We run photo stations at parties and trade shows, and people keep walking past the printer. I want a small two-armed robot on a stand that waves at a guest, takes the finished print from our attendant and holds it out level until the guest takes it. Camera, printer and computer stand next to it; the computer sends it the joint angles. We're a start-up, so I'd like the first two in front of guests within two months, then about ten a year, and we'll change things after watching people use it. It should be a cheap product, and it has to look friendly, with proper arms and hands.

A print is 150 x 100 mm and weighs 4 g; allow 20 g a hand. I'd like at least 350 mm from shoulder to fingertips. It stands on a low table, on a patch of 450 x 350 mm at most. With the arms hanging, keep it under 700 mm wide and 800 mm high. One person carries it in, so under 5.5 kg. It works indoors, 10 to 35 °C, four hours at a stretch with a hand-over every two minutes. Power is 230 V through a standard mains lead with a C13 connector, 145 W at most, and the computer's cable ends in a USB-B plug. Anyone must be able to hit a stop button with 50 N straight down without tipping the robot. That has to cut the motors, and they mustn't start again by themselves when the button is released or the mains comes back.

We have a small workshop with a lathe, a mill, a laser cutter, 3D printers, saws, a router and a soldering bench. Local firms do sheet metal, casting, moulding, welding, machining, circuit boards and painting for us.

---

## What the hand-over asks of the arms

Each arm must wave, meet the other hand in front of the body and hold still with 20 g. The heavy case is an arm held level. With estimated link masses, the shoulder carries 9.81 x (0.16 kg x 0.10 m + 0.055 x 0.20 + 0.04 x 0.335 + 0.02 x 0.385) = about 0.47 N m, or 0.48 with the shoulder bracket. The other load is 50 N on the stop button.

| Choice | Options | Outcome |
|---|---|---|
| Drive | 9 g micro servo, about 0.18 N m at stall | Can't lift a level arm |
| | Small stepper, about 0.4 N m and 0.3 kg | Needs a reducer; eight weigh 2.4 kg |
| | **Standard hobby servo, 1.08 N m, 55 g** | Lifts the arm direct |
| Axes per arm | Three: pitch, roll, elbow | With the arms 18° inward, straight hands stay over 200 mm apart; the print is 150 |
| | **Four, with upper arm twist** | Forearms turn inward and the hands meet |
| | Six, with a driven wrist | Two more servos at 280 mm add 0.30 N m at the shoulder |
| Holding the print | Pinch it | 2° of gear play is 8 mm at the fingertips, 243 mm from the elbow |
| | **Lay it across both thumbs and forefingers** | Its own weight holds it |
| Stand | Closed 380 x 300 cabinet in 9 mm board | 1.36 m x 0.56 m x 9 mm at 750 kg/m³ is 5.1 kg, before the robot |
| | **One braced post** | Light, and the arms have more room to swing |

## A stand that a push straight down on the button can't tip

The base is 380 x 300 x 18 mm. The stop button sits on a hood behind the box, 109 mm behind the post's axis. The base reaches 150 mm back, so a vertical push lands 41 mm inside its edge.

The post is 30 x 30 x 560 mm pine. The push bends it with 50 N x 0.109 m = 5.5 N m. At the section with a cord-clip hole that is about 1.3 MPa, which is little beside the 24 MPa of C24 softwood. Four triangular braces, reaching 74 mm out and up, stiffen the foot. The shoulder axis is 567.5 mm up and the fingertips hang 389 mm below it, so they clear the table by about 180 mm.

## An open box as chest

The box is 450 x 150 x 90 mm. Its inside depth is 132 mm. The controller with its jumpers stands 32 mm off the rear wall and the distribution board takes 76 mm, 108 mm together. The open top gives air and access. The supply is 98 mm high and stands 20 mm above the rim. At a party a drink or a hairpin could fall through a bare cage onto live parts, so the mains cover reaches over the whole cage. A straight cover would leave 8 mm open beside the supply above the rear wall; this one draws in there to 0.3 mm. In front of the cage and above it are 7 mm for air, which enters under the cover's front edge, 12 mm above the floor, and leaves at the back under a 9 mm eave, so nothing can fall in. A drink spilled into the open box can still run under the front edge to the supply, which stands on the floor; it must be raised, or the floor given a sill and a drain. How warm the supply then gets at 35 °C must be tested.

A pine block under each end of the floor carries a pitch servo on a printed mount, with the servo's case in a notch. The pitch horns stand 3 mm outside the box's ends and sink 1 mm into the brackets, so the brackets clear the walls by 2 mm.

## Arms: torque against need

All eight servos are the same. I count a third of stall, 0.36 N m, as what one bears for long.

| Axis | Worst need | Support |
|---|---|---|
| Shoulder pitch | 0.48 N m | Servo's own bearings |
| Shoulder roll | 0.48 N m | Servo and idler bearing |
| Upper arm twist | 0.15 N m | Servo's own bearings |
| Elbow | 0.15 N m | Servo and idler bearing |

A level arm is above 0.36 and under half of stall, so the arms only pass through it. The hand-over pose takes about 0.27 N m with 20 g, an estimate still to be tested. The servos make about 250°/s at that rating; the controller asks for about 60. It's the print that has to be held level, not the arm, so no stronger servo is needed unless the hand-over test shows otherwise.

Each horn drives its link through four M3 screws on a 14 mm circle. At stall each bears 1.08 / (4 x 0.007) = 39 N on 3 x 3 mm of plastic, 4.3 MPa. The holes are drilled to 3.1 mm after printing so that all four share it.

Roll and elbow sit in forks 59 mm wide. Opposite the horn, a 684 bearing in a turned hub floats 1 mm each way on a shoulder screw, so an error in the fork's width puts no end load on the servo. Any push along the axis still goes to the servo.

The left shoulder has the servo cradle on the pitch horn and the yoke below; the right is the other way round. That makes four bracket designs, where mirrored shoulders would need fewer.

## Pieces that need no tooling

There are 16 prints to a robot in 14 shapes. Moulding would mean 14 tools for 10 or 20 pieces a year each, and a new tool after each change.

| Pieces | Material | Process | What it asks of the shape |
|---|---|---|---|
| Base | MDF, painted white | Routed | Countersinks all from below |
| Box floor and walls | MDF | Routed | Rebates 3 mm deep locate the joints |
| Post, braces, shoulder blocks | Pine | Sawn, drilled; blocks notched | Straight cuts, pilot holes |
| Post cleat | Plywood | Routed | Relieved corners in the mortise |
| Servo mounts, brackets, arms, caps, hands, button hood | PLA | Filament printing | A flat side to print on; layers along arms and cheeks |
| Mains cover | Flame-retardant ABS | Filament printing | Open at the back |
| Idler hubs | Aluminium 6061-T6 | Turned, drilled, tapped | Bearing seat and outside in one chucking |
| Distribution board | FR4 | Etched, soldered | Wide 6 V tracks |

## Power, stop and leads

Eight servos stall at 2.5 A each, 20 A together, so I buy a caged 6 V, 20 A supply. Its terminals and the inlet's tabs sit under the mains cover. Each servo has a resettable fuse that holds 1.5 A. It is sure to open only at 3 A, above the stall current, so a lower rating is needed unless a jam test shows that it opens in time. The rail runs through a relay that holds itself in. The stop button or a mains failure drops it, and only the start button pulls it in again. Relay and fuses are soldered to the distribution board. The relay's pins are drawn at assumed places, so its data sheet must set their holes before the board is etched.

Each servo lead is one length without a coupling. Leads from an upper arm are tied down there, and all are clipped in the box, with slack in loops at the shoulder. Nylon bushes line the holes. The mains and USB cords are clipped down the post, so a tug acts at its foot.

## Assembly and repair

1. Screw the post to the base and add the braces. Build the box on the bench and screw it to the post.
2. Centre every servo electrically before its horn goes on.
3. Fit the pitch servos, and the elbow and twist servos in the upper arms, then the brackets. The pitch and twist horn screws go in before the roll servos cover them.
4. Join the arms, then fit the electrics and leads.

A forearm comes off with four horn screws and one shoulder screw. The base is only screwed on; the rest of the woodwork is glued and isn't meant to come apart.

## Check against the brief

| Target | Verdict |
|---|---|
| Wave, hold a print level | To be tested |
| Friendly, with proper arms and hands | Jointed arms and five-fingered hands are drawn, but no head or face; the buyer must judge the look |
| 20 g a hand | Met by estimate at the hand-over, 0.27 against 0.36 N m, to be tested; an arm can't be held level for long, at 0.48 N m, but the brief doesn't ask for that |
| Reach 350 mm | Met, 389 mm |
| Patch 450 x 350 mm | Met, 380 x 300 |
| 700 wide, 800 high, arms hanging | Met, about 600 over the lead loops and 698 over the stop button |
| Under 5.5 kg | Estimated 4.83 kg, to be weighed |
| 230 V, 145 W | 120 W on the rail needs a supply of 83% efficiency; to be tested |
| C13 lead and USB-B plug | Met, C14 inlet and USB-B socket |
| 50 N on the stop | No tipping under a vertical push; strength of the hood and of the box's joint on the post to be tested |
| Motors cut, no self-restart | Planned with the relay circuit on the distribution board; to be tested |
| Four hours, up to 35 °C, a hand-over every two minutes | Servo heat, supply heat and gear wear to be tested over 120 hand-overs |
| First two in two months | No tooling to wait for; to be tested |
| Ten a year, cheap | Processes suit ten; not costed |

Weak spots that stay open:
- There are no brakes, so the arms sink when power is cut and a print may fall. I must ask the buyer whether that will do; if not, every axis that sinks, elbows included, needs a brake or spring.
- An arm level to the side puts about 0.48 + 0.39 kg x 9.81 x 0.039 m = 0.63 N m of bending on the pitch servo's bearings. Unless their rating covers it, the axis needs a bearing of its own.
- An arm leaning inward can hit the box or post, so the controller limits pitch by roll and twist. The hand-over pose, 30° forward at 18° inward, is at the end of that range; the room left there must be measured in the model, and the pose drawn back if gear play uses it up.
- PLA softens near 60 °C, so the robot can't stay in a hot van. If the buyer can't avoid that, or the servo cases get near that heat, the prints must change to ASA.

design.py (build123d, millimetres) builds the pieces and their assembly, and ends with product, the parts list, where each made piece names the folder of its shop programs. Part 1 of 3:

FILE: design.py
"""Photographer robot: two printed four-axis arms on an open MDF box and a braced pine stand.

Left and right are as seen from the front. Upper arms, forearms and hands are drawn for the right arm, with +x outward, and mirrored for the left.
"""
import math
from functools import cache

from build123d import *


# Stand
BASE_W, BASE_D, BASE_R = 380, 300, 8
BASE_T = 18
POST, POST_H = 30, 560
BRACE_LONG, BRACE_DEEP = 104, 50  # mitred from a strip, grain along the slope
BRACE_SCREW_OUT = 25  # from the post's face
CLEAT_W, CLEAT_D, CLEAT_T, CLEAT_R = 120, 66, 18, 6
CLEAT_SCREWS = [(x, y) for x in (-30, 30) for y in (-18, 18)]  # between the post and the distribution board's screws
GLUE_GAP = 0.1
ROUTER_D, CUT_R = 6, 3.5

# Box
BOX_W, BOX_D, BOX_H, WALL_T = 450, 150, 90, 9
FLOOR_T, REBATE = 12, 3
BOX_Z = BASE_T + POST_H
FLOOR_TOP = BOX_Z + FLOOR_T
FLOOR_W, FLOOR_D = BOX_W - 2 * (WALL_T - REBATE), BOX_D - 2 * (WALL_T - REBATE)
REAR_IN = BOX_D / 2 - WALL_T
LEAD_HOLE_D, LEAD_HOLE_SINK = 14, 20  # bushed from inside; those in the floor are countersunk below
BUSH_BORE, BUSH_FLANGE_D, BUSH_FLANGE_T, BUSH_BITE = 11, 17, 1.5, 0.2  # its two barbs bite into the board
FLOOR_LEAD_HOLE = (176, 10)
END_LEAD_HOLE = (-31, 50)  # y, and height over the box's underside
BRAD_D, BRAD_L = 1.2, 25
BRAD_PILOT, BRAD_PILOT_DEEP = 1, 10
FLOOR_BRADS_X = (-208, -145, -85, -25, 25, 85, 145, 208)
END_BRADS_Z = (30, 72)
END_FLOOR_BRADS_Y = (-40, 45)
BRACE_BRAD_SPOTS = ((40, -4), (40, 4), (33, 0))  # at each end of the slope: along it, and across
BLOCK, BLOCK_OUT = 25, 211
BLOCK_X = BLOCK_OUT - BLOCK / 2
BLOCK_SCREWS_Y = (-61, 35, 55)

# Wood screws: (diameter, length, clearance hole, pilot hole)
POST_SCREW, BRACE_SCREW, FLOOR_SCREW, MOUNT_SCREW = (5, 45, 5.5, 3.5), (4, 40, 4.5, 2.8), (3.5, 25, 4, 2.4), (3, 20, 3.4, 2)
TAPPING_D, TAPPING_PILOT, TAPPING_SHORT, TAPPING_LONG = 2.9, 2.3, 9.5, 16
WOOD_PILOT = 2
M3, M3_CLEAR, M3_HEAD_ROOM = 3, 3.4, 6.2
M3_FITTED = 3.1  # drilled after printing: the horn screws drive a link as cross pins, with 4 MPa on the holes at stall
HORN_SCREW_L, HUB_SCREW_L, WRIST_SCREW_L, PANEL_SCREW_L = 6, 8, 10, 12
INSERT_D, INSERT_L = 4, 5
FIT, PILOT_FIT = 0.3, 0.15  # play a side in printed pockets, and round the horns and the hubs' spigots
LEAD_IN = 0.6

# Standard servo (MG996R). Depths run from the horn's face toward the bottom of the case.
SERVO_L, SERVO_W, SERVO_NEAR = 40.7, 19.7, 10.2
SERVO_FAR = SERVO_L - SERVO_NEAR
SERVO_MID = SERVO_L / 2 - SERVO_NEAR
SPLINE_TOP, BOSS_TOP, COVER_TOP, CASE_TOP, TAB_TOP, TAB_UNDER, SERVO_DEPTH = 3.1, 7, 8, 9.5, 17, 19.5, 46
CASE_SEAMS = (23.5, 42.5)
TAB_SPAN, TAB_W, TAB_PITCH, TAB_ACROSS, TAB_HOLE_D = 54, 18.5, 48, 10, 4
TAB_FAR = SERVO_MID + TAB_PITCH / 2
TAB_END = SERVO_MID + TAB_SPAN / 2
TAB_HOLES = [(SERVO_MID + a * TAB_PITCH / 2, b * TAB_ACROSS / 2) for a in (1, -1) for b in (1, -1)]
RIB_T, RIB_H = 1.2, 2  # the gusset on top of each tab
RELIEF_W, RELIEF_DEEP = RIB_T + 1, RIB_H + 0.4
BOOT_L, BOOT_W, BOOT_H, BOOT_DEPTH = 3, 4.4, 3, 41
SPLINE_D, SPLINE_ROOT_D, SPLINE_TEETH = 5.9, 5.4, 25
HORN_D, HORN_T, HORN_PCD, HORN_HUB_D, HORN_H, HORN_SINK = 20, 3, 14, 9, 6.4, 1.8
POCKET_W = SERVO_W + 2 * FIT
POCKET_FAR = SERVO_FAR + FIT
POCKET_BOTTOM = SERVO_DEPTH + FIT
POCKET_TOP = COVER_TOP - FIT

# Each horn is piloted: in a recess of a bracket's base, or against a horseshoe rim inside a fork's cheek
HORN_SEAT_R, HORN_RECESS, SEAT_EDGE = HORN_D / 2 + PILOT_FIT, 1, 0.4
RIM_R, RIM_H, RIM_RUN = 12, 1.6, 3
BASE_HORN_TURN = 45

# Idler opposite the roll and elbow horns: a hub on the fork, with a 684 bearing that floats on a shoulder screw
BEARING_BORE, BEARING_D, BEARING_W, INNER_RING_D = 4, 9, 4, 5.6
HUB_D, HUB_T, HUB_PCD, HUB_SEAT_D, HUB_BORE_D, HUB_EDGE = 22, 5.5, 16, 8.99, 7.5, 0.3  # the seat is N7, with a shoulder
HUB_SPIGOT_D, HUB_SPIGOT_L = 9.5, 2
SHIELD_D, SHIELD_IN = 7.8, 0.2
IDLER_PIN_D, IDLER_THREAD_L, IDLER_HEAD_D, IDLER_HEAD_H = 3.97, 4, 6, 3
IDLER_SEAT = 52.5
FORK_PLAY = 1  # between the hub and the wall that it faces; the bearing has as much again under the screw's head
IDLER_PIN_L = BEARING_W + 2 * FORK_PLAY
SPAN = IDLER_SEAT + FORK_PLAY + HUB_T
CHEEK_T, UNDER_HEAD = 4, 3

# Axes
PITCH_Y, PITCH_Z = -31, BOX_Z - 10.5
PITCH_HORN_X = BLOCK_OUT + TAB_TOP
BRACKET_L = 40  # roll axis to the base of a yoke or cradle
HORN_OUT = BRACKET_L - HORN_RECESS  # roll axis to the pitch horn, and to the twist horn
ROLL_X = PITCH_HORN_X + HORN_OUT
ROLL_HORN_Y = -37.5
TWIST_IN = 16
UPPER_L, ELBOW_Y, ELBOW_HORN_X = 107, -5, -29
FORE_L = 134
WRIST = (1, 7, -FORE_L)
# Degrees from hanging straight: forward, inward, turned in, bent
POSE = {-1: (8, 14, 26, 56), 1: (2, 21, 20, 50)}
RANGES = ((-45, 135), (-100, 30), (-90, 90), (0, 110))
# An arm that leans inward stands under the box, so the controller limits its pitch by its roll and twist. A pose must lie within one row:
# roll up to, twist from, pitch from, pitch to
FREE_ROLL = -20
PITCH_LIMITS = ((FREE_ROLL, -90, -45, 135), (-5, -90, -45, 90), (5, -90, -30, 35), (14, -90, -20, 25), (21, -90, -10, 10),
                (-5, 0, -45, 135), (5, 0, -40, 70), (14, 0, -20, 40), (21, 0, -10, 30), (30, 0, 0, 0))
# The print lies on both thumbs and forefingers, which stay level from where it is laid on them to where it is held out
CARRY = ((5, 18, 51, 93), (18, 18, 45, 85), (30, 18, 42, 75))

# Pitch servo mount
MOUNT_L, MOUNT_T, MOUNT_SCREW_PITCH, MOUNT_SCREW_DOWN = 88, 7, 78, 16
MOUNT_R, MOUNT_BEVEL = 6, 1.6
NOTCH_L, NOTCH_DEEP = 59, 21
NOTCH_Y = PITCH_Y + SERVO_MID

# Shoulder brackets
YOKE_R, YOKE_W, YOKE_WEB, YOKE_RIM, YOKE_HUB_R, YOKE_CUT_BACK = 15, 38, 4, 4.5, 12, 13
LEFT_CHEEK_L, RIGHT_CHEEK_L, YOKE_BEVEL_RUN = 32, 38, 2
YOKE_BEND_R, YOKE_EDGE_R, YOKE_WINDOW_R = 4, 1.5, 2
PAD_R = 12
CRADLE_WALL, CRADLE_TOP, CRADLE_EAR_R, CRADLE_BEVEL = 2.4, 12, 9, 8
CRADLE_WINDOWS_Y = ((-24, -11), (-7, 5))
CRADLE_HOLE_D, CRADLE_HOLES = 2, [(x, z) for x in (-7.5, 7.5) for z in (-16, -27)]
CRADLE_W = POCKET_W + 2 * CRADLE_WALL

# Upper arm: rows of (z, half width, rear y, rear radius); its front is flat
UPPER_FRONT, UPPER_R, UPPER_WALL, UPPER_END = -19, 4.5, 2.4, -116
UPPER_ROWS = [(-COVER_TOP, 25, 41, 12), (-20, 25, 41, 12), (-32, 25, 40, 12), (-44, 24.5, 37, 12), (-56, 23.5, 28, 11), (-68, 22.5, 17, 8),
              (-80, 22.5, 11, 5.5), (-92, 22.5, 9.5, 4.5), (-104, 22, 9, 4), (UPPER_END, 21, 9, 4)]
TWIST_WINDOW = [(-20.5, 0), (20.5, 0), (20.5, -COVER_TOP), (16, -30), (-16, -30), (-20.5, -COVER_TOP)]
ELBOW_WINDOW = [(-16.5, -49), (13, -49), (16, -104), (-18.5, -104)]
UPPER_REAR_WINDOWS = [[(-12, -51), (12, -51), (12, -67), (-12, -67)], [(-14, -80), (14, -80), (14, -104), (-14, -104)]]
UPPER_SIDE_WINDOWS = [[(2, -12), (20, -12), (24, -40), (-10, -40), (-10, -21), (2, -21)], [(-11, -51), (16, -51), (8, -62), (-11, -62)]]
PLATE_TOP, PLATE_END = -66, -99
CAP_T, CAP_COLLAR_D, CAP_COLLAR_TOP, CAP_BOSS_D, CAP_BEVEL = 3.6, 25, HORN_RECESS + FIT, 8, 0.8
CAP_SCREWS = [(x, y) for x in (-20, 20) for y in (-4, 26)]
CROSS_BAR_T, LEAD_GROOVE, TWIST_CHEEK = 7, 1.9, 32
TIE_X, TIE_Y, TIE_W, TIE_T, TIE_SPAN = 17, 9, 2.5, 1, 4.2  # cable ties that hold the leads down on the deck

# Forearm: rows of (z, inner x, outer x, front y, wall); its back is flat
FORE_BACK, FORE_CHEEK_R, FORE_FRONT_R, FORE_BACK_R, FORE_BAR_Z, WRIST_WALL = 19, 13, 3.6, 7.5, -79, 5
FORE_ROWS = [(-FORE_CHEEK_R, ELBOW_HORN_X - CHEEK_T, ELBOW_HORN_X + SPAN + CHEEK_T, -FORE_CHEEK_R, 3), (-27, -34, 32.5, -13, 2.8), (-43, -32, 30, -12, 2.6),
             (-60, -26, 27, -10.5, 2.4), (-78, -19.5, 24, -8, 2.4), (-96, -15.5, 21, -7, 2.4), (-114, -14, 18.5, -6, 2.4), (-FORE_L, -14.5, 16.5, -5, 2.4)]
FORE_WINDOW = [(-12, -92), (17.5, -92), (15, -110), (-11, -110)]
FORE_TRUSS = [[(1, -15), (9.5, -41), (-22, -57)], [(9, -46.5), (11, -73), (-13, -73), (-18, -62)], [(-30.5, -17), (-20.5, -24), (-28.5, -47)],
              [(17.5, -29), (29, -22), (24, -56), (17.5, -57)], [(-10, -79), (11, -79), (10, -103), (-7, -103)]]
WRIST_SCREW_X, WRIST_PILOT_D, WRIST_PILOT_L = 7.5, 6, 2.5

# Hand, from the middle of the wrist. Palm rows: (z, palm x, back x, thumb side y, far side y); digits: (x, y, z, radius) at each joint
CUFF_W, CUFF_D, CUFF_T, CUFF_R = 29, 22, 3, 6
PALM_ROWS = [(-2, -13.5, 13.5, -10, 10), (-9, -13, 12, -11.5, 11.5), (-19, -14, 9.5, -16, 16), (-31, -13.5, 7.5, -20.5, 20), (-44, -10.5, 6, -23, 22),
             (-54, -10.5, 4.5, -24, 22.5), (-60, -10.5, 3, -23, 21.5), (-63, -8.5, 0.5, -20, 19)]
FINGERS = [[(-3, -16, -46, 5.4), (-4.5, -17.5, -58, 6.2), (-9.5, -18.5, -76, 5.7), (-15.5, -19, -88, 5.4), (-22.5, -19, -96, 5.3)],
           [(-2, -5.5, -46, 5.4), (-3, -5.8, -59, 6.2), (-7.5, -6, -80, 5.7), (-14, -6.5, -94, 5.4), (-21.5, -6.5, -104, 5.3)],
           [(-2, 5, -46, 5.4), (-3, 5.6, -58, 6), (-7.5, 6, -78, 5.5), (-13.5, 6, -91, 5.2), (-20.5, 6, -101, 5.1)],
           [(-3, 15, -44, 5), (-4, 16.5, -55, 5.6), (-8, 17.5, -70, 5), (-12.5, 17.5, -80, 4.7), (-17.5, 17.5, -87, 4.6)]]
THUMB = [(-2, -1, -11, 7), (-9, -13, -18, 10.5), (-17.5, -25, -30, 7.8), (-25, -31, -43, 6.5), (-30, -34, -51, 6.4)]
FINGER_DENT_W, FINGER_DENT_DEEP = 3.6, 1.2
THUMB_CREASE_R, THUMB_CREASE_DEEP = 0.9, 0.5
FINGERTIP = (-26.5, -6.5, -105)  # of the middle finger

# Electrics. Places are (x, z) on the rear wall or (x, y) on the floor.
SUPPLY_L, SUPPLY_H, SUPPLY_D, SUPPLY_X, SUPPLY_STEP, SUPPLY_STEP_D = 129, 98, 40, 78, 16, 20
SUPPLY_VENT_D, SUPPLY_VENT_PITCH, SUPPLY_VENT_ROW = 6, 8.5, 7.5
SUPPLY_SCREWS = [(32, 49), (110, 49)]
SUPPLY_TERMINALS = {name: 15 + 9.5 * k for k, name in enumerate(("live", "neutral", "earth", "minus", "plus"))}
UNO_L, UNO_H, UNO_AT, PCB_T = 68.6, 53.3, (-107, FLOOR_TOP + 4), 1.6
UNO_HOLES = [(14, 2.5), (15.2, 50.8), (66, 7.6), (66, 35.6)]  # Arduino Uno R3 pattern
UNO_USB_X, UNO_USB_Y, UNO_USB_H, UNO_HEADER_H, UNO_HEADER_IN = -6.4, 38.1, 11, 8.5, 2.5
PIN_PITCH = 2.54
UNO_SIGNAL_X = [58.4 - PIN_PITCH * k for k in range(6)] + [41.7 - PIN_PITCH * k for k in (0, 1, 2, 6)]  # D2 to D10, and ground
UNO_5V_X = 38.1
SPACER_D, SPACER_L, STANDOFF_AF, STANDOFF_L = 6, 6, 5, 8
JUMPER_L = 14
# The buttons face upward on a hood behind the box, close to the post and well inside the base's outline
HOOD_W, HOOD_D, HOOD_H, HOOD_T, HOOD_WALL, HOOD_R, HOOD_FLANGE, HOOD_FLANGE_T = 76, 58, 34, 4, 2.4, 8, 12, 3
HOOD_SCREWS_DOWN, BUTTON_LEAD_DOWN, BUTTONS_OUT = (11, 27), 15, 34  # below the rim, and behind the wall
STOP_X, STOP_D, STOP_THREAD_L = -12, 22, 16  # 22 mm button for panels to 6 thick
START_X, START_D, START_THREAD_L, START_NUT_AF, START_NUT_T = 22, 12, 12, 14, 2.5
INLET_AT, INLET_CUT, INLET_SCREW_PITCH, INLET_FLANGE_T = (37, 609), (47.5, 27.5), 67, 3  # IEC 60320 C14 module
USB_AT, USB_CUT, USB_SCREW_PITCH = (-185, 607), (15, 14), 29  # USB-B panel socket
COVER_X, COVER_STEP_X, COVER_LOW_H, COVER_WALL, COVER_LAP = 6, 68, 40, 2, 24
COVER_NECK_H, COVER_AIR, COVER_LIFT = 73, 7, 12  # it draws in to the supply below the rim; air round the cage, and under the front edge
COVER_SCREWS_Y, COVER_FLANGE, COVER_FLANGE_T = (36, 56), 12, 2.5
COVER_BOSS_AT, COVER_BOSS_D = (72.5, 68), 8  # x, and height over the floor
COVER_FRONT = REAR_IN - SUPPLY_D - COVER_AIR - COVER_WALL
CLIP_AT, CLIP_D, CLIP_T, CLIP_W, CLIP_SCREW = (172, -58), 6.4, 1.2, 9.5, 10  # 1/4 inch P-clip
# The mains and USB cords run down behind the post through two 7/16 inch P-clips, so that a tug acts at its foot
CORD_CLIP_D, CORD_CLIP_SCREW, CORD_CLIPS_Z = 11, 12, (90, 510)
DC_WIRE_D, MAINS_WIRE_D, BUTTON_WIRE_D, LEAD_WIRE_D = 3.6, 2.2, 1.6, 1.3  # 2.5, 0.75, 0.5 and 0.33 mm2

# Distribution board, about its middle
BOARD_L, BOARD_W, BOARD_R, BOARD_AT, BOARD_HOLE_D = 120, 76, 2, (-98, -16), 3.2
BOARD_HOLES = [(x, y) for x in (-55, 0, 55) for y in (-33, 33)]
SERVO_HEADERS = [(-46 + 8 * k, -7) for k in range(8)]
SIGNAL_HEADER, BUTTON_HEADER, RAIL_TERMINAL, RAIL_PITCH = (-18, 24), (33, 29), (51, -6), 9.52
SIGNAL_WAYS, BUTTON_WAYS = len(UNO_SIGNAL_X), 4
RAIL_FRONT, RAIL_BACK, RAIL_H = 8, 4.5, 21.5
RELAY_AT, RELAY_SIZE, RELAY_PIN_D, RELAY_HOLE_D = (30, 1), (27.5, 32.5, 20), 1.6, 1.9
RELAY_PINS = [(x, y) for x in (-9, 9) for y in (-12, 12)]  # assumed: the data sheet sets them
FUSE_Y, STOP_FUSE_AT, FUSE_SIZE, FUSE_PITCH, FUSE_PIN_D = 5, (14, 26), (10, 3.1, 13), 5.1, 0.8
HEADER_PIN, HEADER_HOLE_D, HEADER_H, PLUG_H, RAIL_PIN_D, RAIL_HOLE_D = 0.64, 1.2, 3.2, 13, 1.1, 1.3
BOARD_Z = FLOOR_TOP + SPACER_L

LOW = (Align.CENTER, Align.CENTER, Align.MIN)
HIGH = (Align.CENTER, Align.CENTER, Align.MAX)


def between(xs, ys, zs):
    """A block between two values on each axis."""
    return Solid.make_box(*(abs(b - a) for a, b in (xs, ys, zs)), Plane(origin=(min(xs), min(ys), min(zs))))


def outline(plane, corners, radius=0):
    with BuildSketch(plane) as sketch:
        with BuildLine():
            Polyline(*corners, close=True)
        make_face()
        if radius:
            fillet(sketch.vertices(), radius)
    return sketch.sketch


def section(z, x0, x1, y0, y1, front_r, rear_r):
    with BuildSketch(Plane.XY.offset(z)) as sketch:
        with Locations(((x0 + x1) / 2, (y0 + y1) / 2)):
            Rectangle(x1 - x0, y1 - y0)
        fillet(sketch.vertices().group_by(Axis.Y)[0], front_r)
        fillet(sketch.vertices().group_by(Axis.Y)[-1], rear_r)
    return sketch.sketch


def ear(plane, radius, half, drop, skirt):
    """A round end about the origin, its flanks running out to half a width at drop below it, then straight down by skirt."""
    lean = math.acos(radius / math.hypot(half, drop)) - math.atan2(drop, half)
    x, y = radius * math.cos(lean), radius * math.sin(lean)
    with BuildSketch(plane) as sketch:
        with BuildLine():
            Polyline((x, y), (half, -drop), (half, -drop - skirt), (-half, -drop - skirt), (-half, -drop), (-x, y))
            ThreePointArc((-x, y), (0, radius), (x, y))
        make_face()
    return sketch.sketch


def bolt_circle(pcd, start=0):
    return [Pos(pcd / 2 * math.cos(a), pcd / 2 * math.sin(a)) for a in (math.radians(start + 90 * k) for k in range(4))]


def mouth(plane, w, h):
    """The lead-in of a w x h pocket that lies under the plane."""
    with BuildPart() as lead_in:
        with BuildSketch(plane):
            Rectangle(w + 2 * LEAD_IN, h + 2 * LEAD_IN)
        with BuildSketch(plane.offset(-2 * LEAD_IN)):
            Rectangle(w - 2 * LEAD_IN, h - 2 * LEAD_IN)
        loft()
    return lead_in.part


def horn_holes(face, start, deep):
    """Four fitted holes for a horn that lies under the plane, with room for the heads above it."""
    with BuildPart() as holes:
        with Locations(*(face.location * spot for spot in bolt_circle(HORN_PCD, start))):
            Cylinder(M3_FITTED / 2, deep, align=LOW)
            with Locations((0, 0, UNDER_HEAD)):
                Cylinder(M3_HEAD_ROOM / 2, deep - UNDER_HEAD, align=LOW)
    return holes.part


def base_horn(horn_x):
    """The face of the horn in a bracket's base."""
    return Plane((horn_x, 0, -HORN_OUT))


def horn_recess(face, deep):
    """The pilot and the holes for a horn in a bracket's base."""
    with BuildPart() as recess:
        with Locations(face):
            Cylinder(HORN_SEAT_R, HORN_RECESS, align=HIGH)
        with Locations(face.offset(-HORN_RECESS)):
            Cone(HORN_SEAT_R + SEAT_EDGE, HORN_SEAT_R, SEAT_EDGE, align=LOW)
        add(horn_holes(face, BASE_HORN_TURN, deep))
    return recess.part


def horn_rim(face, way):
    """A horseshoe inside a cheek, open toward way along the plane's x: the horn slides in between its flared ends and stops on the axis."""
    with BuildPart() as rim:
        with BuildSketch(face):
            Circle(RIM_R)
            with Locations((way * (RIM_RUN + RIM_R / 2), 0)):
                Rectangle(RIM_R, 2 * RIM_R, mode=Mode.SUBTRACT)
            Circle(HORN_SEAT_R, mode=Mode.SUBTRACT)
            flare = [(0, -HORN_SEAT_R), (RIM_RUN, -HORN_SEAT_R - LEAD_IN), (RIM_RUN, HORN_SEAT_R + LEAD_IN), (0, HORN_SEAT_R)]
            Polygon(*((way * x, way * y) for x, y in flare), align=None, mode=Mode.SUBTRACT)
        extrude(amount=-RIM_H)
    return rim.part


def cheek_holes(horn_face, hub_face):
    """The holes of a fork's two cheeks; both planes point outward."""
    pilot = HUB_SPIGOT_D / 2 + PILOT_FIT
    with BuildPart() as holes:
        add(horn_holes(horn_face, 0, CHEEK_T))
        with Locations(horn_face):
            Cylinder(M3 / 2, CHEEK_T, align=LOW)
        with Locations(hub_face):
            Cylinder(pilot, CHEEK_T, align=LOW)
            Cone(pilot + HUB_EDGE, pilot, HUB_EDGE, align=LOW)
            with Locations(*bolt_circle(HUB_PCD)):
                Cylinder(M3_CLEAR / 2, CHEEK_T, align=LOW)
    return holes.part


# Stand and box

BASE_BRACE_SCREWS = [(spot.position.X, spot.position.Y) for spot in bolt_circle(POST + 2 * BRACE_SCREW_OUT)]
BLOCK_SCREWS = [(side * BLOCK_X, y) for side in (-1, 1) for y in BLOCK_SCREWS_Y]
FLOOR_LEAD_HOLES = [(side * FLOOR_LEAD_HOLE[0], FLOOR_LEAD_HOLE[1]) for side in (-1, 1)]
COVER_SCREWS = [(COVER_X - COVER_FLANGE / 2, y) for y in COVER_SCREWS_Y]
CLIP_SCREWS = [(side * CLIP_AT[0], CLIP_AT[1] + CLIP_SCREW) for side in (-1, 1)]
FLOOR_PILOTS = [(BOARD_AT[0] + x, BOARD_AT[1] + y) for x, y in BOARD_HOLES] + COVER_SCREWS + CLIP_SCREWS
UNO_SCREWS = [(UNO_AT[0] + x, UNO_AT[1] + z) for x, z in UNO_HOLES]
INLET_SCREWS = [(INLET_AT[0] + side * INLET_SCREW_PITCH / 2, INLET_AT[1]) for side in (-1, 1)]
PANEL_SCREWS = [(SUPPLY_X + x, FLOOR_TOP + z) for x, z in SUPPLY_SCREWS] + [(USB_AT[0] + side * USB_SCREW_PITCH / 2, USB_AT[1]) for side in (-1, 1)] + UNO_SCREWS
COVER_WALL_SCREW = (COVER_BOSS_AT[0], FLOOR_TOP + COVER_BOSS_AT[1])
BRACE_APEX = BRACE_LONG / 2 - BRACE_DEEP / 2
BRACE_PILOT_AT = (BRACE_SCREW_OUT / math.sqrt(2), BRACE_APEX - BRACE_SCREW_OUT / math.sqrt(2), 0)
BRACE_BRADS = [Location((end * x, -BRACE_DEEP / 2, z), (90, 0, 0)) for end in (-1, 1) for x, z in BRACE_BRAD_SPOTS]
CORD_CLIP_PILOTS = [(CORD_CLIP_SCREW / 2, POST / 2, z) for z in CORD_CLIPS_Z]
RIM_Z = BOX_Z + BOX_H
HOOD_SCREWS = [(side * (HOOD_W + HOOD_FLANGE) / 2, RIM_Z - down) for side in (-1, 1) for down in HOOD_SCREWS_DOWN]
BUTTON_LEAD_HOLE = (0, RIM_Z - BUTTON_LEAD_DOWN)
BRACE_PILOT_DEEP, POST_PILOT_DEEP, FLOOR_PILOT_DEEP = BRACE_SCREW[1] - BASE_T, POST_SCREW[1] - FLOOR_T, FLOOR_SCREW[1] - FLOOR_T + 1
MORTISE = POST + 2 * GLUE_GAP
DOG_BONE = MORTISE / 2 - 2


def on_wall(spots):
    """Places (x, z) of the product as places on the rear wall, which is drawn lying with its inner face up."""
    return [(x, z - BOX_Z) for x, z in spots]


def make_base():
    with BuildPart() as base:
        with BuildSketch():
            RectangleRounded(BASE_W, BASE_D, BASE_R)
        extrude(amount=BASE_T)
        for (d, _, clear, _), spots in ((POST_SCREW, [(0, 0)]), (BRACE_SCREW, BASE_BRACE_SCREWS)):
            with Locations(*(Location((x, y, 0), (180, 0, 0)) for x, y in spots)):
                CounterSinkHole(clear / 2, d, counter_sink_angle=90)
    return base.part


def make_post():
    with BuildPart() as post:
        Box(POST, POST, POST_H, align=LOW)
        with Locations((0, 0, 0), (0, 0, POST_H)):
            Hole(POST_SCREW[3] / 2, POST_PILOT_DEEP)
        with Locations(*(Location(spot, (90, 0, 0)) for spot in CORD_CLIP_PILOTS)):
            Hole(WOOD_PILOT / 2, TAPPING_SHORT)
    return post.part


def make_brace():
    half, tip = BRACE_DEEP / 2, BRACE_LONG / 2
    with BuildPart() as brace:
        extrude(outline(Plane.XY, [(-tip, -half), (tip, -half), (tip - BRACE_DEEP, half), (BRACE_DEEP - tip, half)]), POST / 2, both=True)
        with Locations(Plane(BRACE_PILOT_AT, z_dir=(1, 1, 0))):
            Hole(BRACE_SCREW[3] / 2, BRACE_PILOT_DEEP)
        with Locations(*BRACE_BRADS):
            Hole(BRAD_PILOT / 2, BRAD_PILOT_DEEP)
    return brace.part


def make_cleat():
    with BuildPart() as cleat:
        with BuildSketch():
            RectangleRounded(CLEAT_W, CLEAT_D, CLEAT_R)
            Rectangle(MORTISE, MORTISE, mode=Mode.SUBTRACT)
            with GridLocations(2 * DOG_BONE, 2 * DOG_BONE, 2, 2):
                Circle(ROUTER_D / 2, mode=Mode.SUBTRACT)
            with Locations(*CLEAT_SCREWS):
                Circle(FLOOR_SCREW[3] / 2, mode=Mode.SUBTRACT)
        extrude(amount=CLEAT_T)
    return cleat.part


def make_box_floor():
    with BuildPart() as floor:
        Box(FLOOR_W, FLOOR_D, FLOOR_T, align=LOW)
        for (d, _, clear, _), spots in ((POST_SCREW, [(0, 0)]), (FLOOR_SCREW, CLEAT_SCREWS + BLOCK_SCREWS)):
            with Locations(*((x, y, FLOOR_T) for x, y in spots)):
                CounterSinkHole(clear / 2, d, counter_sink_angle=90)
        with Locations(*(Location((x, y, 0), (180, 0, 0)) for x, y in FLOOR_LEAD_HOLES)):
            CounterSinkHole(LEAD_HOLE_D / 2, LEAD_HOLE_SINK / 2, counter_sink_angle=90)
        with Locations(*FLOOR_PILOTS):
            Hole(WOOD_PILOT / 2)
    return floor.part


def wall_panel(length, end_rebates):
    """A wall lying with its inner face up and its lower edge on the x axis, rebated for the floor."""
    with BuildPart() as wall:
        add(between((-length / 2, length / 2), (0, BOX_H), (0, WALL_T)))
        add(between((-length / 2, length / 2), (0, FLOOR_T), (WALL_T - REBATE, WALL_T)), mode=Mode.SUBTRACT)
        for side in (-1, 1) if end_rebates else ():
            add(between((side * length / 2, side * (length / 2 - WALL_T)), (0, BOX_H), (WALL_T - REBATE, WALL_T)), mode=Mode.SUBTRACT)
    return wall.part


def make_front_wall():
    return wall_panel(BOX_W, True)


def make_rear_wall():
    with BuildPart() as wall:
        add(wall_panel(BOX_W, True))
        with BuildSketch():
            for at, cut in ((INLET_AT, INLET_CUT), (USB_AT, USB_CUT)):
                with Locations(*on_wall([at])):
                    RectangleRounded(*cut, CUT_R)
            for d, spots in ((LEAD_HOLE_D, [BUTTON_LEAD_HOLE]), (M3_CLEAR, [*PANEL_SCREWS, COVER_WALL_SCREW]), (WOOD_PILOT, INLET_SCREWS + HOOD_SCREWS)):
                with Locations(*on_wall(spots)):
                    Circle(d / 2)
        extrude(amount=WALL_T, mode=Mode.SUBTRACT)
    return wall.part


def end_wall(side):
    with BuildPart() as wall:
        add(wall_panel(FLOOR_D, False))
        with Locations((-side * END_LEAD_HOLE[0], END_LEAD_HOLE[1])):
            Hole(LEAD_HOLE_D / 2)
    return wall.part


def make_left_end_wall():
    return end_wall(-1)


def make_right_end_wall():
    return end_wall(1)


def make_shoulder_block():
    """Runs the depth of the box under its floor, top at z = 0; the pitch servo lies in the notch."""
    with BuildPart() as block:
        Box(BLOCK, BOX_D, BLOCK, align=HIGH)
        with Locations((0, NOTCH_Y)):
            Box(BLOCK, NOTCH_L, NOTCH_DEEP, align=HIGH, mode=Mode.SUBTRACT)
        with Locations(*((0, y) for y in BLOCK_SCREWS_Y)):
            Hole(FLOOR_SCREW[3] / 2, FLOOR_PILOT_DEEP)
        with Locations(*(Location((0, NOTCH_Y + way * MOUNT_SCREW_PITCH / 2, -MOUNT_SCREW_DOWN), (0, 90, 0)) for way in (-1, 1))):
            Hole(MOUNT_SCREW[3] / 2)
    return block.part


# Shoulders

MOUNT_TOP = BOX_Z - PITCH_Z
MOUNT_SCREWS = [(way * MOUNT_SCREW_PITCH / 2, MOUNT_TOP - MOUNT_SCREW_DOWN, MOUNT_T) for way in (-1, 1)]


def make_servo_mount():
    """Takes the pitch servo's tabs on its face z = 0, and lies with that face on the shoulder block."""
    with BuildPart() as mount:
        with BuildSketch() as plate:
            with Locations((0, MOUNT_TOP - BLOCK / 2)):
                Rectangle(MOUNT_L, BLOCK)
            fillet(plate.vertices().group_by(Axis.Y)[0], MOUNT_R)
        extrude(amount=MOUNT_T)
        chamfer(mount.edges().group_by(Axis.Z)[-1].sort_by(Axis.Y)[:-1], MOUNT_BEVEL)  # where the arm's top passes
        with BuildSketch():
            with Locations((0, -POCKET_W / 2)):
                Rectangle(SERVO_L + 2 * FIT, BLOCK, align=(Align.CENTER, Align.MIN))
            with GridLocations(TAB_PITCH, TAB_ACROSS, 2, 2):
                Circle(TAPPING_PILOT / 2)
        extrude(amount=MOUNT_T, mode=Mode.SUBTRACT)
        add(mouth(Plane((0, (BLOCK - POCKET_W) / 2, 0), x_dir=(1, 0, 0), z_dir=(0, 0, -1)), SERVO_L + 2 * FIT, BLOCK), mode=Mode.SUBTRACT)
        Box(TAB_SPAN + 2 * FIT, RELIEF_W, RELIEF_DEEP, align=LOW, mode=Mode.SUBTRACT)
        with Locations(*MOUNT_SCREWS):
            CounterSinkHole(MOUNT_SCREW[2] / 2, MOUNT_SCREW[0], counter_sink_angle=90)
    return mount.part


# Yokes and cradles have the roll axis along y through their origin, and their base toward -z.
ROLL_HORN = Plane((0, ROLL_HORN_Y, 0), x_dir=(0, 0, -1), z_dir=(0, -1, 0))
ROLL_HUB = Plane((0, ROLL_HORN_Y + SPAN, 0), x_dir=(0, 0, -1), z_dir=(0, 1, 0))


def base_pad(horn_x):
    """The tongue of a base that reaches over the twist horn."""
    with BuildPart() as pad:
        with BuildSketch(Plane.XY.offset(-BRACKET_L)):
            with Locations((horn_x, 0)):
                Circle(PAD_R)
            with Locations((horn_x / 2, 0)):
                Rectangle(abs(horn_x), 2 * PAD_R)
        extrude(amount=YOKE_WEB + 1)
    return pad.part


def yoke(cheek_l, horn_x):
    """Two windowed cheeks on a web; their corners are bevelled from cheek_l down to the base."""
    front, rear = ROLL_HORN_Y, ROLL_HORN_Y + SPAN
    bevel, floor = BRACKET_L - cheek_l, YOKE_WEB - BRACKET_L
    half, sill = YOKE_W / 2, YOKE_RIM - cheek_l
    out_f, out_r, run = front - CHEEK_T, rear + CHEEK_T, YOKE_BEVEL_RUN * bevel
    outside = [(out_f, YOKE_W), (out_f, -cheek_l), (out_f + run, -BRACKET_L), (out_r - run, -BRACKET_L), (out_r, -cheek_l), (out_r, YOKE_W)]
    inside = [(rear, YOKE_W), (rear, floor + bevel - 1), (rear - run + 2, floor), (front + run - 2, floor), (front, floor + bevel - 1), (front, YOKE_W)]
    with BuildPart() as part:
        extrude(ear(Plane.XZ, YOKE_R, half, -sill, BRACKET_L), SPAN, both=True)
        fillet(part.edges().filter_by(Axis.Y).group_by(Axis.Z)[1], YOKE_R)
        extrude(outline(Plane.YZ, outside, YOKE_BEND_R), YOKE_W, both=True, mode=Mode.INTERSECT)
        fillet(part.edges() - part.edges().filter_by(Axis.X) - part.edges().filter_by(Axis.Y).filter_by(lambda e: e.center().Z > -BRACKET_L + 1), YOKE_EDGE_R)
        extrude(outline(Plane.YZ, inside, YOKE_EDGE_R), YOKE_W, both=True, mode=Mode.SUBTRACT)
        chamfer(part.edges().filter_by(GeomType.CIRCLE).filter_by(lambda e: abs(e.radius - YOKE_R) < 0.01 and e.center().Z > 0 and out_f + CHEEK_T - 0.01 < e.center().Y < out_r - CHEEK_T + 0.01), LEAD_IN)
        with BuildSketch(Plane.XZ) as window:
            Polygon((YOKE_RIM - half, sill), (half - YOKE_RIM, sill), (YOKE_HUB_R, -8), (-YOKE_HUB_R, -8), align=None)
            Circle(YOKE_HUB_R, mode=Mode.SUBTRACT)
            fillet(window.vertices().group_by(Axis.Y)[0], YOKE_WINDOW_R)
            fillet(window.vertices().group_by(Axis.Y)[-1], 1.2)
        extrude(amount=SPAN, both=True, mode=Mode.SUBTRACT)
        add(horn_rim(ROLL_HORN, -1))
        if horn_x:
            add(base_pad(horn_x))
        else:  # the other bracket's tongue passes under the web
            extrude(section(-BRACKET_L, YOKE_CUT_BACK, YOKE_W, -PAD_R - 4, PAD_R + 4, 4, 4), 2 * YOKE_WEB, mode=Mode.SUBTRACT)
        add(horn_recess(base_horn(horn_x), 2 * YOKE_WEB), mode=Mode.SUBTRACT)
        add(cheek_holes(ROLL_HORN, ROLL_HUB), mode=Mode.SUBTRACT)
    return part.part


def cradle(horn_x):
    """A sleeve for the roll servo, which slides in toward the base; its rear wall carries the idler."""
    top, bottom, seat, tab = (ROLL_HORN_Y + depth for depth in (POCKET_TOP, POCKET_BOTTOM, IDLER_SEAT, TAB_UNDER))
    front = top - CRADLE_WALL
    with BuildPart() as part:
        extrude(section(-BRACKET_L, -CRADLE_W / 2, CRADLE_W / 2, front, seat, 2, 2), BRACKET_L - CRADLE_TOP)
        extrude(ear(Plane.XZ.offset(-bottom), CRADLE_EAR_R, CRADLE_W / 2 - 2, CRADLE_TOP, 1), seat - bottom, dir=(0, 1, 0))
        if horn_x:
            add(base_pad(horn_x))
        add(between((-POCKET_W / 2, POCKET_W / 2), (top, bottom), (-POCKET_FAR, -CRADLE_EAR_R)), mode=Mode.SUBTRACT)
        add(between((-POCKET_W / 2, POCKET_W / 2), (ROLL_HORN_Y + TAB_TOP - RELIEF_DEEP, tab), (-TAB_END - FIT, -CRADLE_EAR_R)), mode=Mode.SUBTRACT)
        extrude(outline(Plane.YZ, [(front, CRADLE_BEVEL - BRACKET_L), (front, -BRACKET_L), (front + CRADLE_BEVEL, -BRACKET_L)]), CRADLE_W, both=True, mode=Mode.SUBTRACT)
        for side in (-1, 1):
            wall = Plane.YZ.offset(side * (POCKET_W + CRADLE_WALL) / 2)
            if side * horn_x > 0:  # open above the horn screws
                add(between((side * POCKET_W / 2, side * CRADLE_W), (-bottom, bottom), (-POCKET_FAR, 0)), mode=Mode.SUBTRACT)
            else:
                for y0, y1 in CRADLE_WINDOWS_Y:
                    extrude(outline(wall, [(y0, -16), (y1, -16), (y1, -27), (y0, -27)], 2.5), CRADLE_WALL / 2 + 0.1, both=True, mode=Mode.SUBTRACT)
        with Locations(*(Location((x, tab, -TAB_FAR), (90, 0, 0)) for x in (-TAB_ACROSS / 2, TAB_ACROSS / 2))):
            Cylinder(TAPPING_PILOT / 2, TAPPING_SHORT - 1, align=HIGH, mode=Mode.SUBTRACT)
            Cylinder(M3_HEAD_ROOM / 2, tab - front, align=LOW, mode=Mode.SUBTRACT)
            Box(M3_HEAD_ROOM, TAB_FAR - SERVO_FAR, tab - top, align=(Align.CENTER, Align.MIN, Align.MIN), mode=Mode.SUBTRACT)
        add(horn_recess(base_horn(horn_x), HORN_OUT - POCKET_FAR + 0.1), mode=Mode.SUBTRACT)
        add(mouth(Plane((0, (top + bottom - LEAD_IN) / 2, -CRADLE_TOP)), POCKET_W, bottom - top - LEAD_IN), mode=Mode.SUBTRACT)
        with Locations(*(Location((x, front, z), (90, 0, 0)) for x, z in CRADLE_HOLES)):
            Hole(CRADLE_HOLE_D / 2, CRADLE_WALL)
        with Locations(Rot(90, 0, 0)):
            Hole(INSERT_D / 2)
    return part.part


def make_left_cradle():
    return cradle(0)


def make_left_yoke():
    return yoke(LEFT_CHEEK_L, TWIST_IN)


def make_right_yoke():
    return yoke(RIGHT_CHEEK_L, 0)


def make_right_cradle():
    return cradle(-TWIST_IN)


def make_idler_hub():
    with BuildPart() as hub:
        Cylinder(HUB_D / 2, HUB_T, align=LOW)
        chamfer(hub.edges().group_by(Axis.Z)[-1], HUB_EDGE)
        Cylinder(HUB_SPIGOT_D / 2, HUB_T + HUB_SPIGOT_L, align=LOW)
        Cylinder(HUB_SEAT_D / 2, BEARING_W, align=LOW, mode=Mode.SUBTRACT)
        Hole(HUB_BORE_D / 2)
        chamfer(hub.edges().group_by(Axis.Z)[0] + hub.edges().group_by(Axis.Z)[-1], HUB_EDGE)
        with Locations(*bolt_circle(HUB_PCD)):
            Hole(M3 / 2)
    return hub.part


# Arms

ELBOW_HORN = Plane((ELBOW_HORN_X, 0, 0), x_dir=(0, 0, 1), z_dir=(-1, 0, 0))
ELBOW_HUB = Plane((ELBOW_HORN_X + SPAN, 0, 0), x_dir=(0, 0, 1), z_dir=(1, 0, 0))


def upper_section(row, wall=0):
    z, half, rear, rear_r = row
    return section(z, wall - half, half - wall, UPPER_FRONT + wall, rear - 1.3 * wall, UPPER_R - wall, rear_r - wall)


@cache
def upper_arm():
    """Hangs from the twist horn, whose face is z = 0. The twist servo drops in from above, the elbow servo slides in from below."""
    top, bottom, seat, tab = (ELBOW_HORN_X + depth for depth in (POCKET_TOP, POCKET_BOTTOM, IDLER_SEAT, TAB_TOP))
    y0, y1 = ELBOW_Y - POCKET_W / 2, ELBOW_Y + POCKET_W / 2
    bar = POCKET_FAR - UPPER_L
    skin = loft([upper_section(row) for row in UPPER_ROWS], mode=Mode.PRIVATE)
    room = loft([upper_section(row, UPPER_WALL) for row in UPPER_ROWS], mode=Mode.PRIVATE)
    with BuildPart() as core:  # what stays solid inside the skin
        add(between((-30, 30), (-30, 50), (UPPER_END - 1, bar + CROSS_BAR_T)))
        # deck, cheeks and tab seat for the twist servo
        add(between((-30, 30), (-30, 50), (-SERVO_DEPTH - UPPER_WALL, -SERVO_DEPTH)))
        add(between((-CRADLE_W / 2, CRADLE_W / 2), (-6, 50), (-SERVO_DEPTH, -TWIST_CHEEK)))
        add(between((-POCKET_W / 2, POCKET_W / 2), (POCKET_FAR, 50), (-SERVO_DEPTH, -TAB_UNDER)))
        add(between((-POCKET_W / 2, POCKET_W / 2), (-7, POCKET_FAR), (-SERVO_DEPTH, -TAB_UNDER)), mode=Mode.SUBTRACT)
        with BuildSketch(Plane.XY):
            with Locations(*((x + math.copysign(3, x), y) for x, y in CAP_SCREWS)):
                SlotOverall(CAP_BOSS_D + 6, CAP_BOSS_D)
        extrude(amount=-COVER_TOP - TAPPING_SHORT)
    with BuildPart() as cuts:
        # elbow servo pocket, with a seat for its upper tab and room for its shaft
        add(between((top, bottom), (y0, y1), (UPPER_END - 1, bar)))
        add(between((tab, bottom), (y0, y1), (bar, bar + CROSS_BAR_T + 1)))
        add(between((tab - RELIEF_DEEP, tab), (ELBOW_Y - RELIEF_W / 2, ELBOW_Y + RELIEF_W / 2), (bar, bar + CROSS_BAR_T + 1)))
        add(between((-30, top), (y0, y1), (UPPER_END - 1, PLATE_END)))
        with Locations(*(Location((tab, ELBOW_Y + y, TAB_FAR - UPPER_L), (0, 90, 0)) for y in (-TAB_ACROSS / 2, TAB_ACROSS / 2))):
            Cylinder(TAPPING_PILOT / 2, TAPPING_SHORT - 1, align=HIGH)
            Cylinder(M3_HEAD_ROOM / 2, SERVO_DEPTH, align=LOW)  # for the driver
        with Locations(Location((seat, ELBOW_Y, -UPPER_L), (0, 90, 0))):
            Cylinder(INSERT_D / 2, 2 * (seat - bottom))
        with Locations(*((x, y, -TAB_UNDER) for y, x in TAB_HOLES[:2]), *((x, y, -COVER_TOP) for x, y in CAP_SCREWS)):
            Cylinder(TAPPING_PILOT / 2, TAPPING_SHORT - 1.5, align=HIGH)
        # ways for the leads
        add(between((-15, 1), (y0 - LEAD_GROOVE, y0 + 1), (UPPER_END - 1, -60)))
        add(between((-3, 12), (y1, y1 + LEAD_GROOVE), (UPPER_END - 1, -60)))
        with BuildSketch(Plane.XY.offset(-SERVO_DEPTH)):
            with Locations((-16.5, -6), (16.5, -6)):
                RectangleRounded(7, 17, 3)
            with Locations(*((side * TIE_X + edge * (TIE_SPAN + TIE_T + 2 * FIT) / 2, TIE_Y) for side in (-1, 1) for edge in (-1, 1))):
                Rectangle(TIE_T + 2 * FIT, TIE_W + 2 * FIT)
        extrude(amount=-UPPER_WALL)
        # lead-ins for both servos
        add(mouth(Plane(((top + bottom) / 2, ELBOW_Y, UPPER_END), x_dir=(1, 0, 0), z_dir=(0, 0, -1)), bottom - top, POCKET_W))
        add(mouth(Plane((0, SERVO_MID - LEAD_IN, -TWIST_CHEEK)), POCKET_W, SERVO_L))
        # windows
        front = Plane.XZ.offset(1 - UPPER_FRONT)
        extrude(outline(front, TWIST_WINDOW, 1), 6, dir=(0, 1, 0))
        extrude(outline(front, ELBOW_WINDOW, 6), y0 - UPPER_FRONT + 1.5, dir=(0, 1, 0))
        for corners in UPPER_REAR_WINDOWS:
            extrude(outline(Plane.XZ.offset(-y1), corners, 5), 40, dir=(0, 1, 0))
        for side in (-1, 1):
            for corners in UPPER_SIDE_WINDOWS:
                extrude(outline(Plane.YZ.offset(side * 17), corners, 3), 12, dir=(side, 0, 0))
    with BuildPart() as arm:
        add(skin)
        add(room - core.part, mode=Mode.SUBTRACT)
        # side plates: the outer one carries the idler
        extrude(outline(Plane.YZ.offset(bottom), [(y0 + 1, PLATE_TOP), (y1 - 1, PLATE_TOP), (y1 - 1, UPPER_END + 1), (y0 + 1, UPPER_END + 1)], 3), seat - bottom, dir=(1, 0, 0))
        extrude(outline(Plane.YZ.offset(top + 1), [(y0 - 1.5, PLATE_TOP), (y1 + 1.5, PLATE_TOP), (y1 + 1.5, PLATE_END), (y0 - 1.5, PLATE_END)], 3), 4.2, dir=(-1, 0, 0))
        add(cuts.part, mode=Mode.SUBTRACT)
    return arm.part


def mirrored(piece):
    with BuildPart() as other:
        add(mirror(piece, Plane.YZ, mode=Mode.PRIVATE))
    return other.part


def make_right_upper_arm():
    return upper_arm()


def make_left_upper_arm():
    return mirrored(upper_arm())


def make_twist_cap():
    """Holds the twist servo down; its collar catches the horn and the bracket under a knock."""
    with BuildPart() as cap:
        extrude(upper_section(UPPER_ROWS[0]), CAP_T)
        chamfer(cap.edges().group_by(Axis.Z)[-1], CAP_BEVEL)
        with Locations((0, 0, -COVER_TOP)):
            Cylinder(CAP_COLLAR_D / 2, COVER_TOP - CAP_COLLAR_TOP, align=LOW)
        Hole(HORN_D / 2 + FIT)
        chamfer(cap.edges().filter_by(GeomType.CIRCLE).filter_by(lambda e: abs(e.radius - HORN_D / 2 - FIT) < 0.01), 0.4)
        with Locations(*CAP_SCREWS):
            Hole(M3_CLEAR / 2)
        with BuildSketch():
            with Locations((0, 26)):
                RectangleRounded(22, 16, 4)
        extrude(amount=-COVER_TOP, mode=Mode.SUBTRACT)
    return cap.part


WRIST_SCREWS = [(-WRIST_SCREW_X, 0), (WRIST_SCREW_X, 0)]


@cache
def forearm():
    """The elbow axis is x. A fork, a channel with a trussed back, and a tube down to the wrist."""
    skin = loft([section(z, x0, x1, y0, FORE_BACK, FORE_FRONT_R, FORE_BACK_R) for z, x0, x1, y0, _ in FORE_ROWS], mode=Mode.PRIVATE)
    room = loft([section(z, x0 + w, x1 - w, y0 + UPPER_WALL, FORE_BACK - UPPER_WALL, 1.2, FORE_BACK_R - UPPER_WALL) for z, x0, x1, y0, w in FORE_ROWS], mode=Mode.PRIVATE)
    with BuildPart() as cheek:
        with BuildSketch(Plane.YZ):
            Circle(FORE_CHEEK_R)
        extrude(amount=CHEEK_T)
        chamfer(cheek.edges().filter_by(GeomType.CIRCLE), LEAD_IN)
        add(between((0, CHEEK_T), (-FORE_CHEEK_R, FORE_CHEEK_R), (-FORE_CHEEK_R, 0)))
    with BuildPart() as arm:
        add(skin)
        add(room - between((-40, 40), (-20, 30), (-FORE_L, WRIST_WALL - FORE_L)), mode=Mode.SUBTRACT)
        with BuildSketch(Plane.XZ):  # the open front
            with BuildLine():
                inner = Spline(*((x0 + w + 1.6, z) for z, x0, _, _, w in FORE_ROWS))
                outer = Spline(*((x1 - w - 1.6, z) for z, _, x1, _, w in FORE_ROWS))
                Line(inner @ 0, outer @ 0)
                Line(inner @ 1, outer @ 1)
            make_face()
            with Locations((0, FORE_BAR_Z)):
                Rectangle(SPAN, FORE_L, align=(Align.CENTER, Align.MAX), mode=Mode.SUBTRACT)
        extrude(amount=FORE_CHEEK_R + 2, mode=Mode.SUBTRACT)
        extrude(outline(Plane.XZ, FORE_WINDOW, 2.5), FORE_CHEEK_R, dir=(0, -1, 0), mode=Mode.SUBTRACT)
        for corners in FORE_TRUSS:
            extrude(outline(Plane.XZ.offset(-FORE_BACK - 1), corners, 2), 9, dir=(0, -1, 0), mode=Mode.SUBTRACT)
        for corners in ([(-5, -46), (6, -52), (6, -76), (-2, -76)], [(0, -90), (10, -90), (10, -112), (1, -112)]):
            extrude(outline(Plane.YZ, corners, 3), SPAN, both=True, mode=Mode.SUBTRACT)
        with Locations(*((x, 0, 0) for x in (ELBOW_HORN_X - CHEEK_T, ELBOW_HORN_X + SPAN))):
            add(cheek.part)
        add(horn_rim(ELBOW_HORN, 1))
        add(cheek_holes(ELBOW_HORN, ELBOW_HUB), mode=Mode.SUBTRACT)
        with Locations(WRIST):
            Cylinder(WRIST_PILOT_D / 2, WRIST_PILOT_L, align=HIGH)
            with Locations(*WRIST_SCREWS):
                Hole(M3_CLEAR / 2, WRIST_WALL)
        chamfer(arm.edges().group_by(Axis.Z)[0], 0.6)
    return arm.part


def make_right_forearm():
    return forearm()


def make_left_forearm():
    return mirrored(forearm())


def digit(joints):
    """A finger lofted through its joints, a little slimmer between them, with a round tip."""
    path = Edge.make_spline([Vector(j[:3]) for j in joints])
    stops = [path.param_at_point(j[:3]) for j in joints[1:-1]]
    stops = list(zip([0, *stops, 1], (j[3] for j in joints)))
    waists = [((a + b) / 2, 0.47 * (p + q)) for (a, p), (b, q) in zip(stops, stops[1:])]
    rings = [(path @ t, path % t, r) for t, r in sorted(stops + waists)]
    tip, way, r = rings[-1]
    rings += [(tip + way * r * math.sin(a), way, r * math.cos(a)) for a in map(math.radians, (30, 55, 75))]
    return Solid.make_loft([Wire.make_circle(r, Plane(at, x_dir=way.cross(Vector(0, 1, 0)), z_dir=way)) for at, way, r in rings])

@cache
def hand():
    """Rigid and open, the palm toward -x and the thumb toward -y; the wrist's face is z = 0."""
    palm = loft([section(z, x0, x1, y0, y1, *[0.42 * min(x1 - x0, y1 - y0)] * 2) for z, x0, x1, y0, y1 in PALM_ROWS], mode=Mode.PRIVATE)
    with BuildPart() as part:
        with BuildSketch():
            RectangleRounded(CUFF_W, CUFF_D, CUFF_R)
        extrude(amount=-CUFF_T)
        chamfer(part.edges().group_by(Axis.Z)[-1], 0.6)
        add(palm)
        for joints in (*FINGERS, THUMB):
            add(digit(joints))
        # a shallow dent in the side of each bone of the forefinger, and of the middle finger's last
        for a, b in (*zip(FINGERS[0][1:], FINGERS[0][2:]), FINGERS[1][3:]):
            start, end = Vector(a[:3]), Vector(b[:3])
            flank = (start + end) / 2 - Vector(0, 0.47 * (a[3] + b[3]) - FINGER_DENT_DEEP, 0)
            along = (end - start).normalized()
            with BuildSketch(Plane(flank, x_dir=along, z_dir=along.cross(Vector(0, -1, 0)).cross(along))):
                RectangleRounded(0.66 * (end - start).length, FINGER_DENT_W, 1.2)
            extrude(amount=2, mode=Mode.SUBTRACT)
        # a crease round the thumb's knuckle
        before, knuckle, after = (Vector(joint[:3]) for joint in THUMB[1:4])
        with Locations(Plane(knuckle, z_dir=after - before)):
            Torus(THUMB[2][3] + THUMB_CREASE_R - THUMB_CREASE_DEEP, THUMB_CREASE_R, mode=Mode.SUBTRACT)
        Hole(WRIST_PILOT_D / 2 + FIT, WRIST_PILOT_L + 0.5)
        with Locations(*WRIST_SCREWS):
            Hole(INSERT_D / 2, INSERT_L + 1.4)
    return part.part


def make_right_hand():
    return hand()


def make_left_hand():
    return mirrored(hand())


# Made electrics

def pins(count, pitch=PIN_PITCH):
    return [(pitch * (k - (count - 1) / 2), 0) for k in range(count)]


SERVO_HEADER_PLACES = [Location((x, y, PCB_T), (0, 0, -90)) for x, y in SERVO_HEADERS]
SIGNAL_HEADER_PLACE = Location((*SIGNAL_HEADER, PCB_T))
BUTTON_HEADER_PLACE = Location((*BUTTON_HEADER, PCB_T))
RAIL_TERMINAL_PLACE = Location((*RAIL_TERMINAL, PCB_T), (0, 0, 90))
RELAY_PLACE = Location((*RELAY_AT, PCB_T))
# One behind each servo header, and the stop circuit's last
FUSE_PLACES = [Location((x, y, PCB_T), (0, 0, 90)) for x, y in [*((x, FUSE_Y) for x, _ in SERVO_HEADERS), STOP_FUSE_AT]]


def make_distribution_board():
    with BuildPart() as board:
        with BuildSketch():
            RectangleRounded(BOARD_L, BOARD_W, BOARD_R)
            with Locations(*BOARD_HOLES):
                Circle(BOARD_HOLE_D / 2, mode=Mode.SUBTRACT)
        extrude(amount=PCB_T)
        for places, row, d in ((SERVO_HEADER_PLACES, pins(3), HEADER_HOLE_D), ([SIGNAL_HEADER_PLACE], pins(SIGNAL_WAYS), HEADER_HOLE_D),
                               ([BUTTON_HEADER_PLACE], pins(BUTTON_WAYS), HEADER_HOLE_D), ([RAIL_TERMINAL_PLACE], pins(2, RAIL_PITCH), RAIL_HOLE_D),
                               ([RELAY_PLACE], RELAY_PINS, RELAY_HOLE_D), (FUSE_PLACES, pins(2, FUSE_PITCH), HEADER_HOLE_D)):
            with Locations(*(place * Pos(*pin) for place in places for pin in row)):
                Hole(d / 2)
    return board.part


def make_mains_cover():
    """A hood on the floor over the inlet's tabs and the whole supply, open to the floor and the rear wall.

    It fits closely over the terminals. Past them, air enters under its front, passes the cage and leaves at the back under an eave.
    """
    w, lap, end = COVER_WALL, SUPPLY_X + COVER_LAP, SUPPLY_X + SUPPLY_L + FIT + COVER_WALL
    neck, top, roof = SUPPLY_X - FIT - w, SUPPLY_H + FIT + w, SUPPLY_H + COVER_AIR + w
    with BuildPart() as cover:
        outer = [(COVER_X, 0), (lap, 0), (lap, COVER_LIFT), (end, COVER_LIFT), (end, roof), (lap - w, roof), (lap - w, top), (neck, top), (neck, COVER_NECK_H),
                 (COVER_STEP_X, COVER_NECK_H), (COVER_STEP_X, COVER_LOW_H), (COVER_X, COVER_LOW_H)]
        inner = [(COVER_X + w, 0), (end - w, 0), (end - w, roof - w), (lap, roof - w), (lap, top - w), (neck + w, top - w), (neck + w, COVER_NECK_H - w),
                 (COVER_STEP_X + w, COVER_NECK_H - w), (COVER_STEP_X + w, COVER_LOW_H - w), (COVER_X + w, COVER_LOW_H - w)]
        extrude(outline(Plane.XZ.offset(-REAR_IN), outer), REAR_IN - COVER_FRONT, dir=(0, -1, 0))
        extrude(outline(Plane.XZ.offset(-REAR_IN), inner), REAR_IN - COVER_FRONT - w, dir=(0, -1, 0), mode=Mode.SUBTRACT)
        add(between((lap - w, lap), (COVER_FRONT, REAR_IN - SUPPLY_D - FIT), (0, top)))  # parts the terminals from the air
        add(between((lap - w, end), (REAR_IN, BOX_D / 2), (roof - w, roof)))  # eave
        add(between((COVER_X - COVER_FLANGE, COVER_X), (COVER_FRONT, REAR_IN), (0, COVER_FLANGE_T)))
        with Locations(*COVER_SCREWS):
            Hole(M3_CLEAR / 2)
        with Locations(Location((COVER_BOSS_AT[0], REAR_IN, COVER_BOSS_AT[1]), (-90, 0, 0))):
            Cylinder(COVER_BOSS_D / 2, REAR_IN - COVER_FRONT - w, align=HIGH)
            Hole(TAPPING_PILOT / 2, TAPPING_LONG - WALL_T + 2)
        with BuildSketch(Plane.YZ.offset(COVER_STEP_X)):  # slots for the 6 V wires, open to the rear wall
            with Locations(*((REAR_IN, SUPPLY_TERMINALS[name]) for name in ("minus", "plus"))):
                SlotOverall(36, DC_WIRE_D + 1)
        extrude(amount=w, mode=Mode.SUBTRACT)
    return cover.part


def make_button_hood():
    """Its lip lies on the rear wall's rim, z = 0, and its flanges on the wall's outer face, y = 0; it is open below."""
    half, w = HOOD_W / 2, HOOD_WALL
    with BuildPart() as hood:
        extrude(section(0, -half, half, -WALL_T, HOOD_D, 1, HOOD_R), HOOD_T)
        chamfer(hood.edges().group_by(Axis.Z)[-1], LEAD_IN)
        with BuildSketch():
            add(section(0, -half, half, -WALL_T, HOOD_D, 1, HOOD_R))
            with Locations((0, HOOD_FLANGE_T / 2)):
                Rectangle(HOOD_W + 2 * HOOD_FLANGE, HOOD_FLANGE_T)
            add(section(0, w - half, half - w, -WALL_T, HOOD_D - w, 1, HOOD_R - w), mode=Mode.SUBTRACT)
            Rectangle(2 * HOOD_W, 2 * WALL_T, align=(Align.CENTER, Align.MAX), mode=Mode.SUBTRACT)
        extrude(amount=-HOOD_H)
        for side in (-1, 1):  # the flanges run up to the top face
            add(between((side * (half - w), side * (half + HOOD_FLANGE)), (0, HOOD_FLANGE_T), (0, HOOD_T)))
        for x, d in ((STOP_X, STOP_D), (START_X, START_D)):
            with Locations((x, BUTTONS_OUT)):
                Hole(d / 2 + FIT)
        with Locations(*(Location((x, 0, z - RIM_Z), (90, 0, 0)) for x, z in HOOD_SCREWS)):
            Hole(M3_CLEAR / 2, HOOD_FLANGE_T)
    return hood.part


# Bought units

def spline_outline(play=0):
    return [((SPLINE_D, SPLINE_ROOT_D)[k % 2] / 2 + play) * Vector(math.cos(a), math.sin(a)) for k in range(2 * SPLINE_TEETH) for a in [k * math.pi / SPLINE_TEETH]]
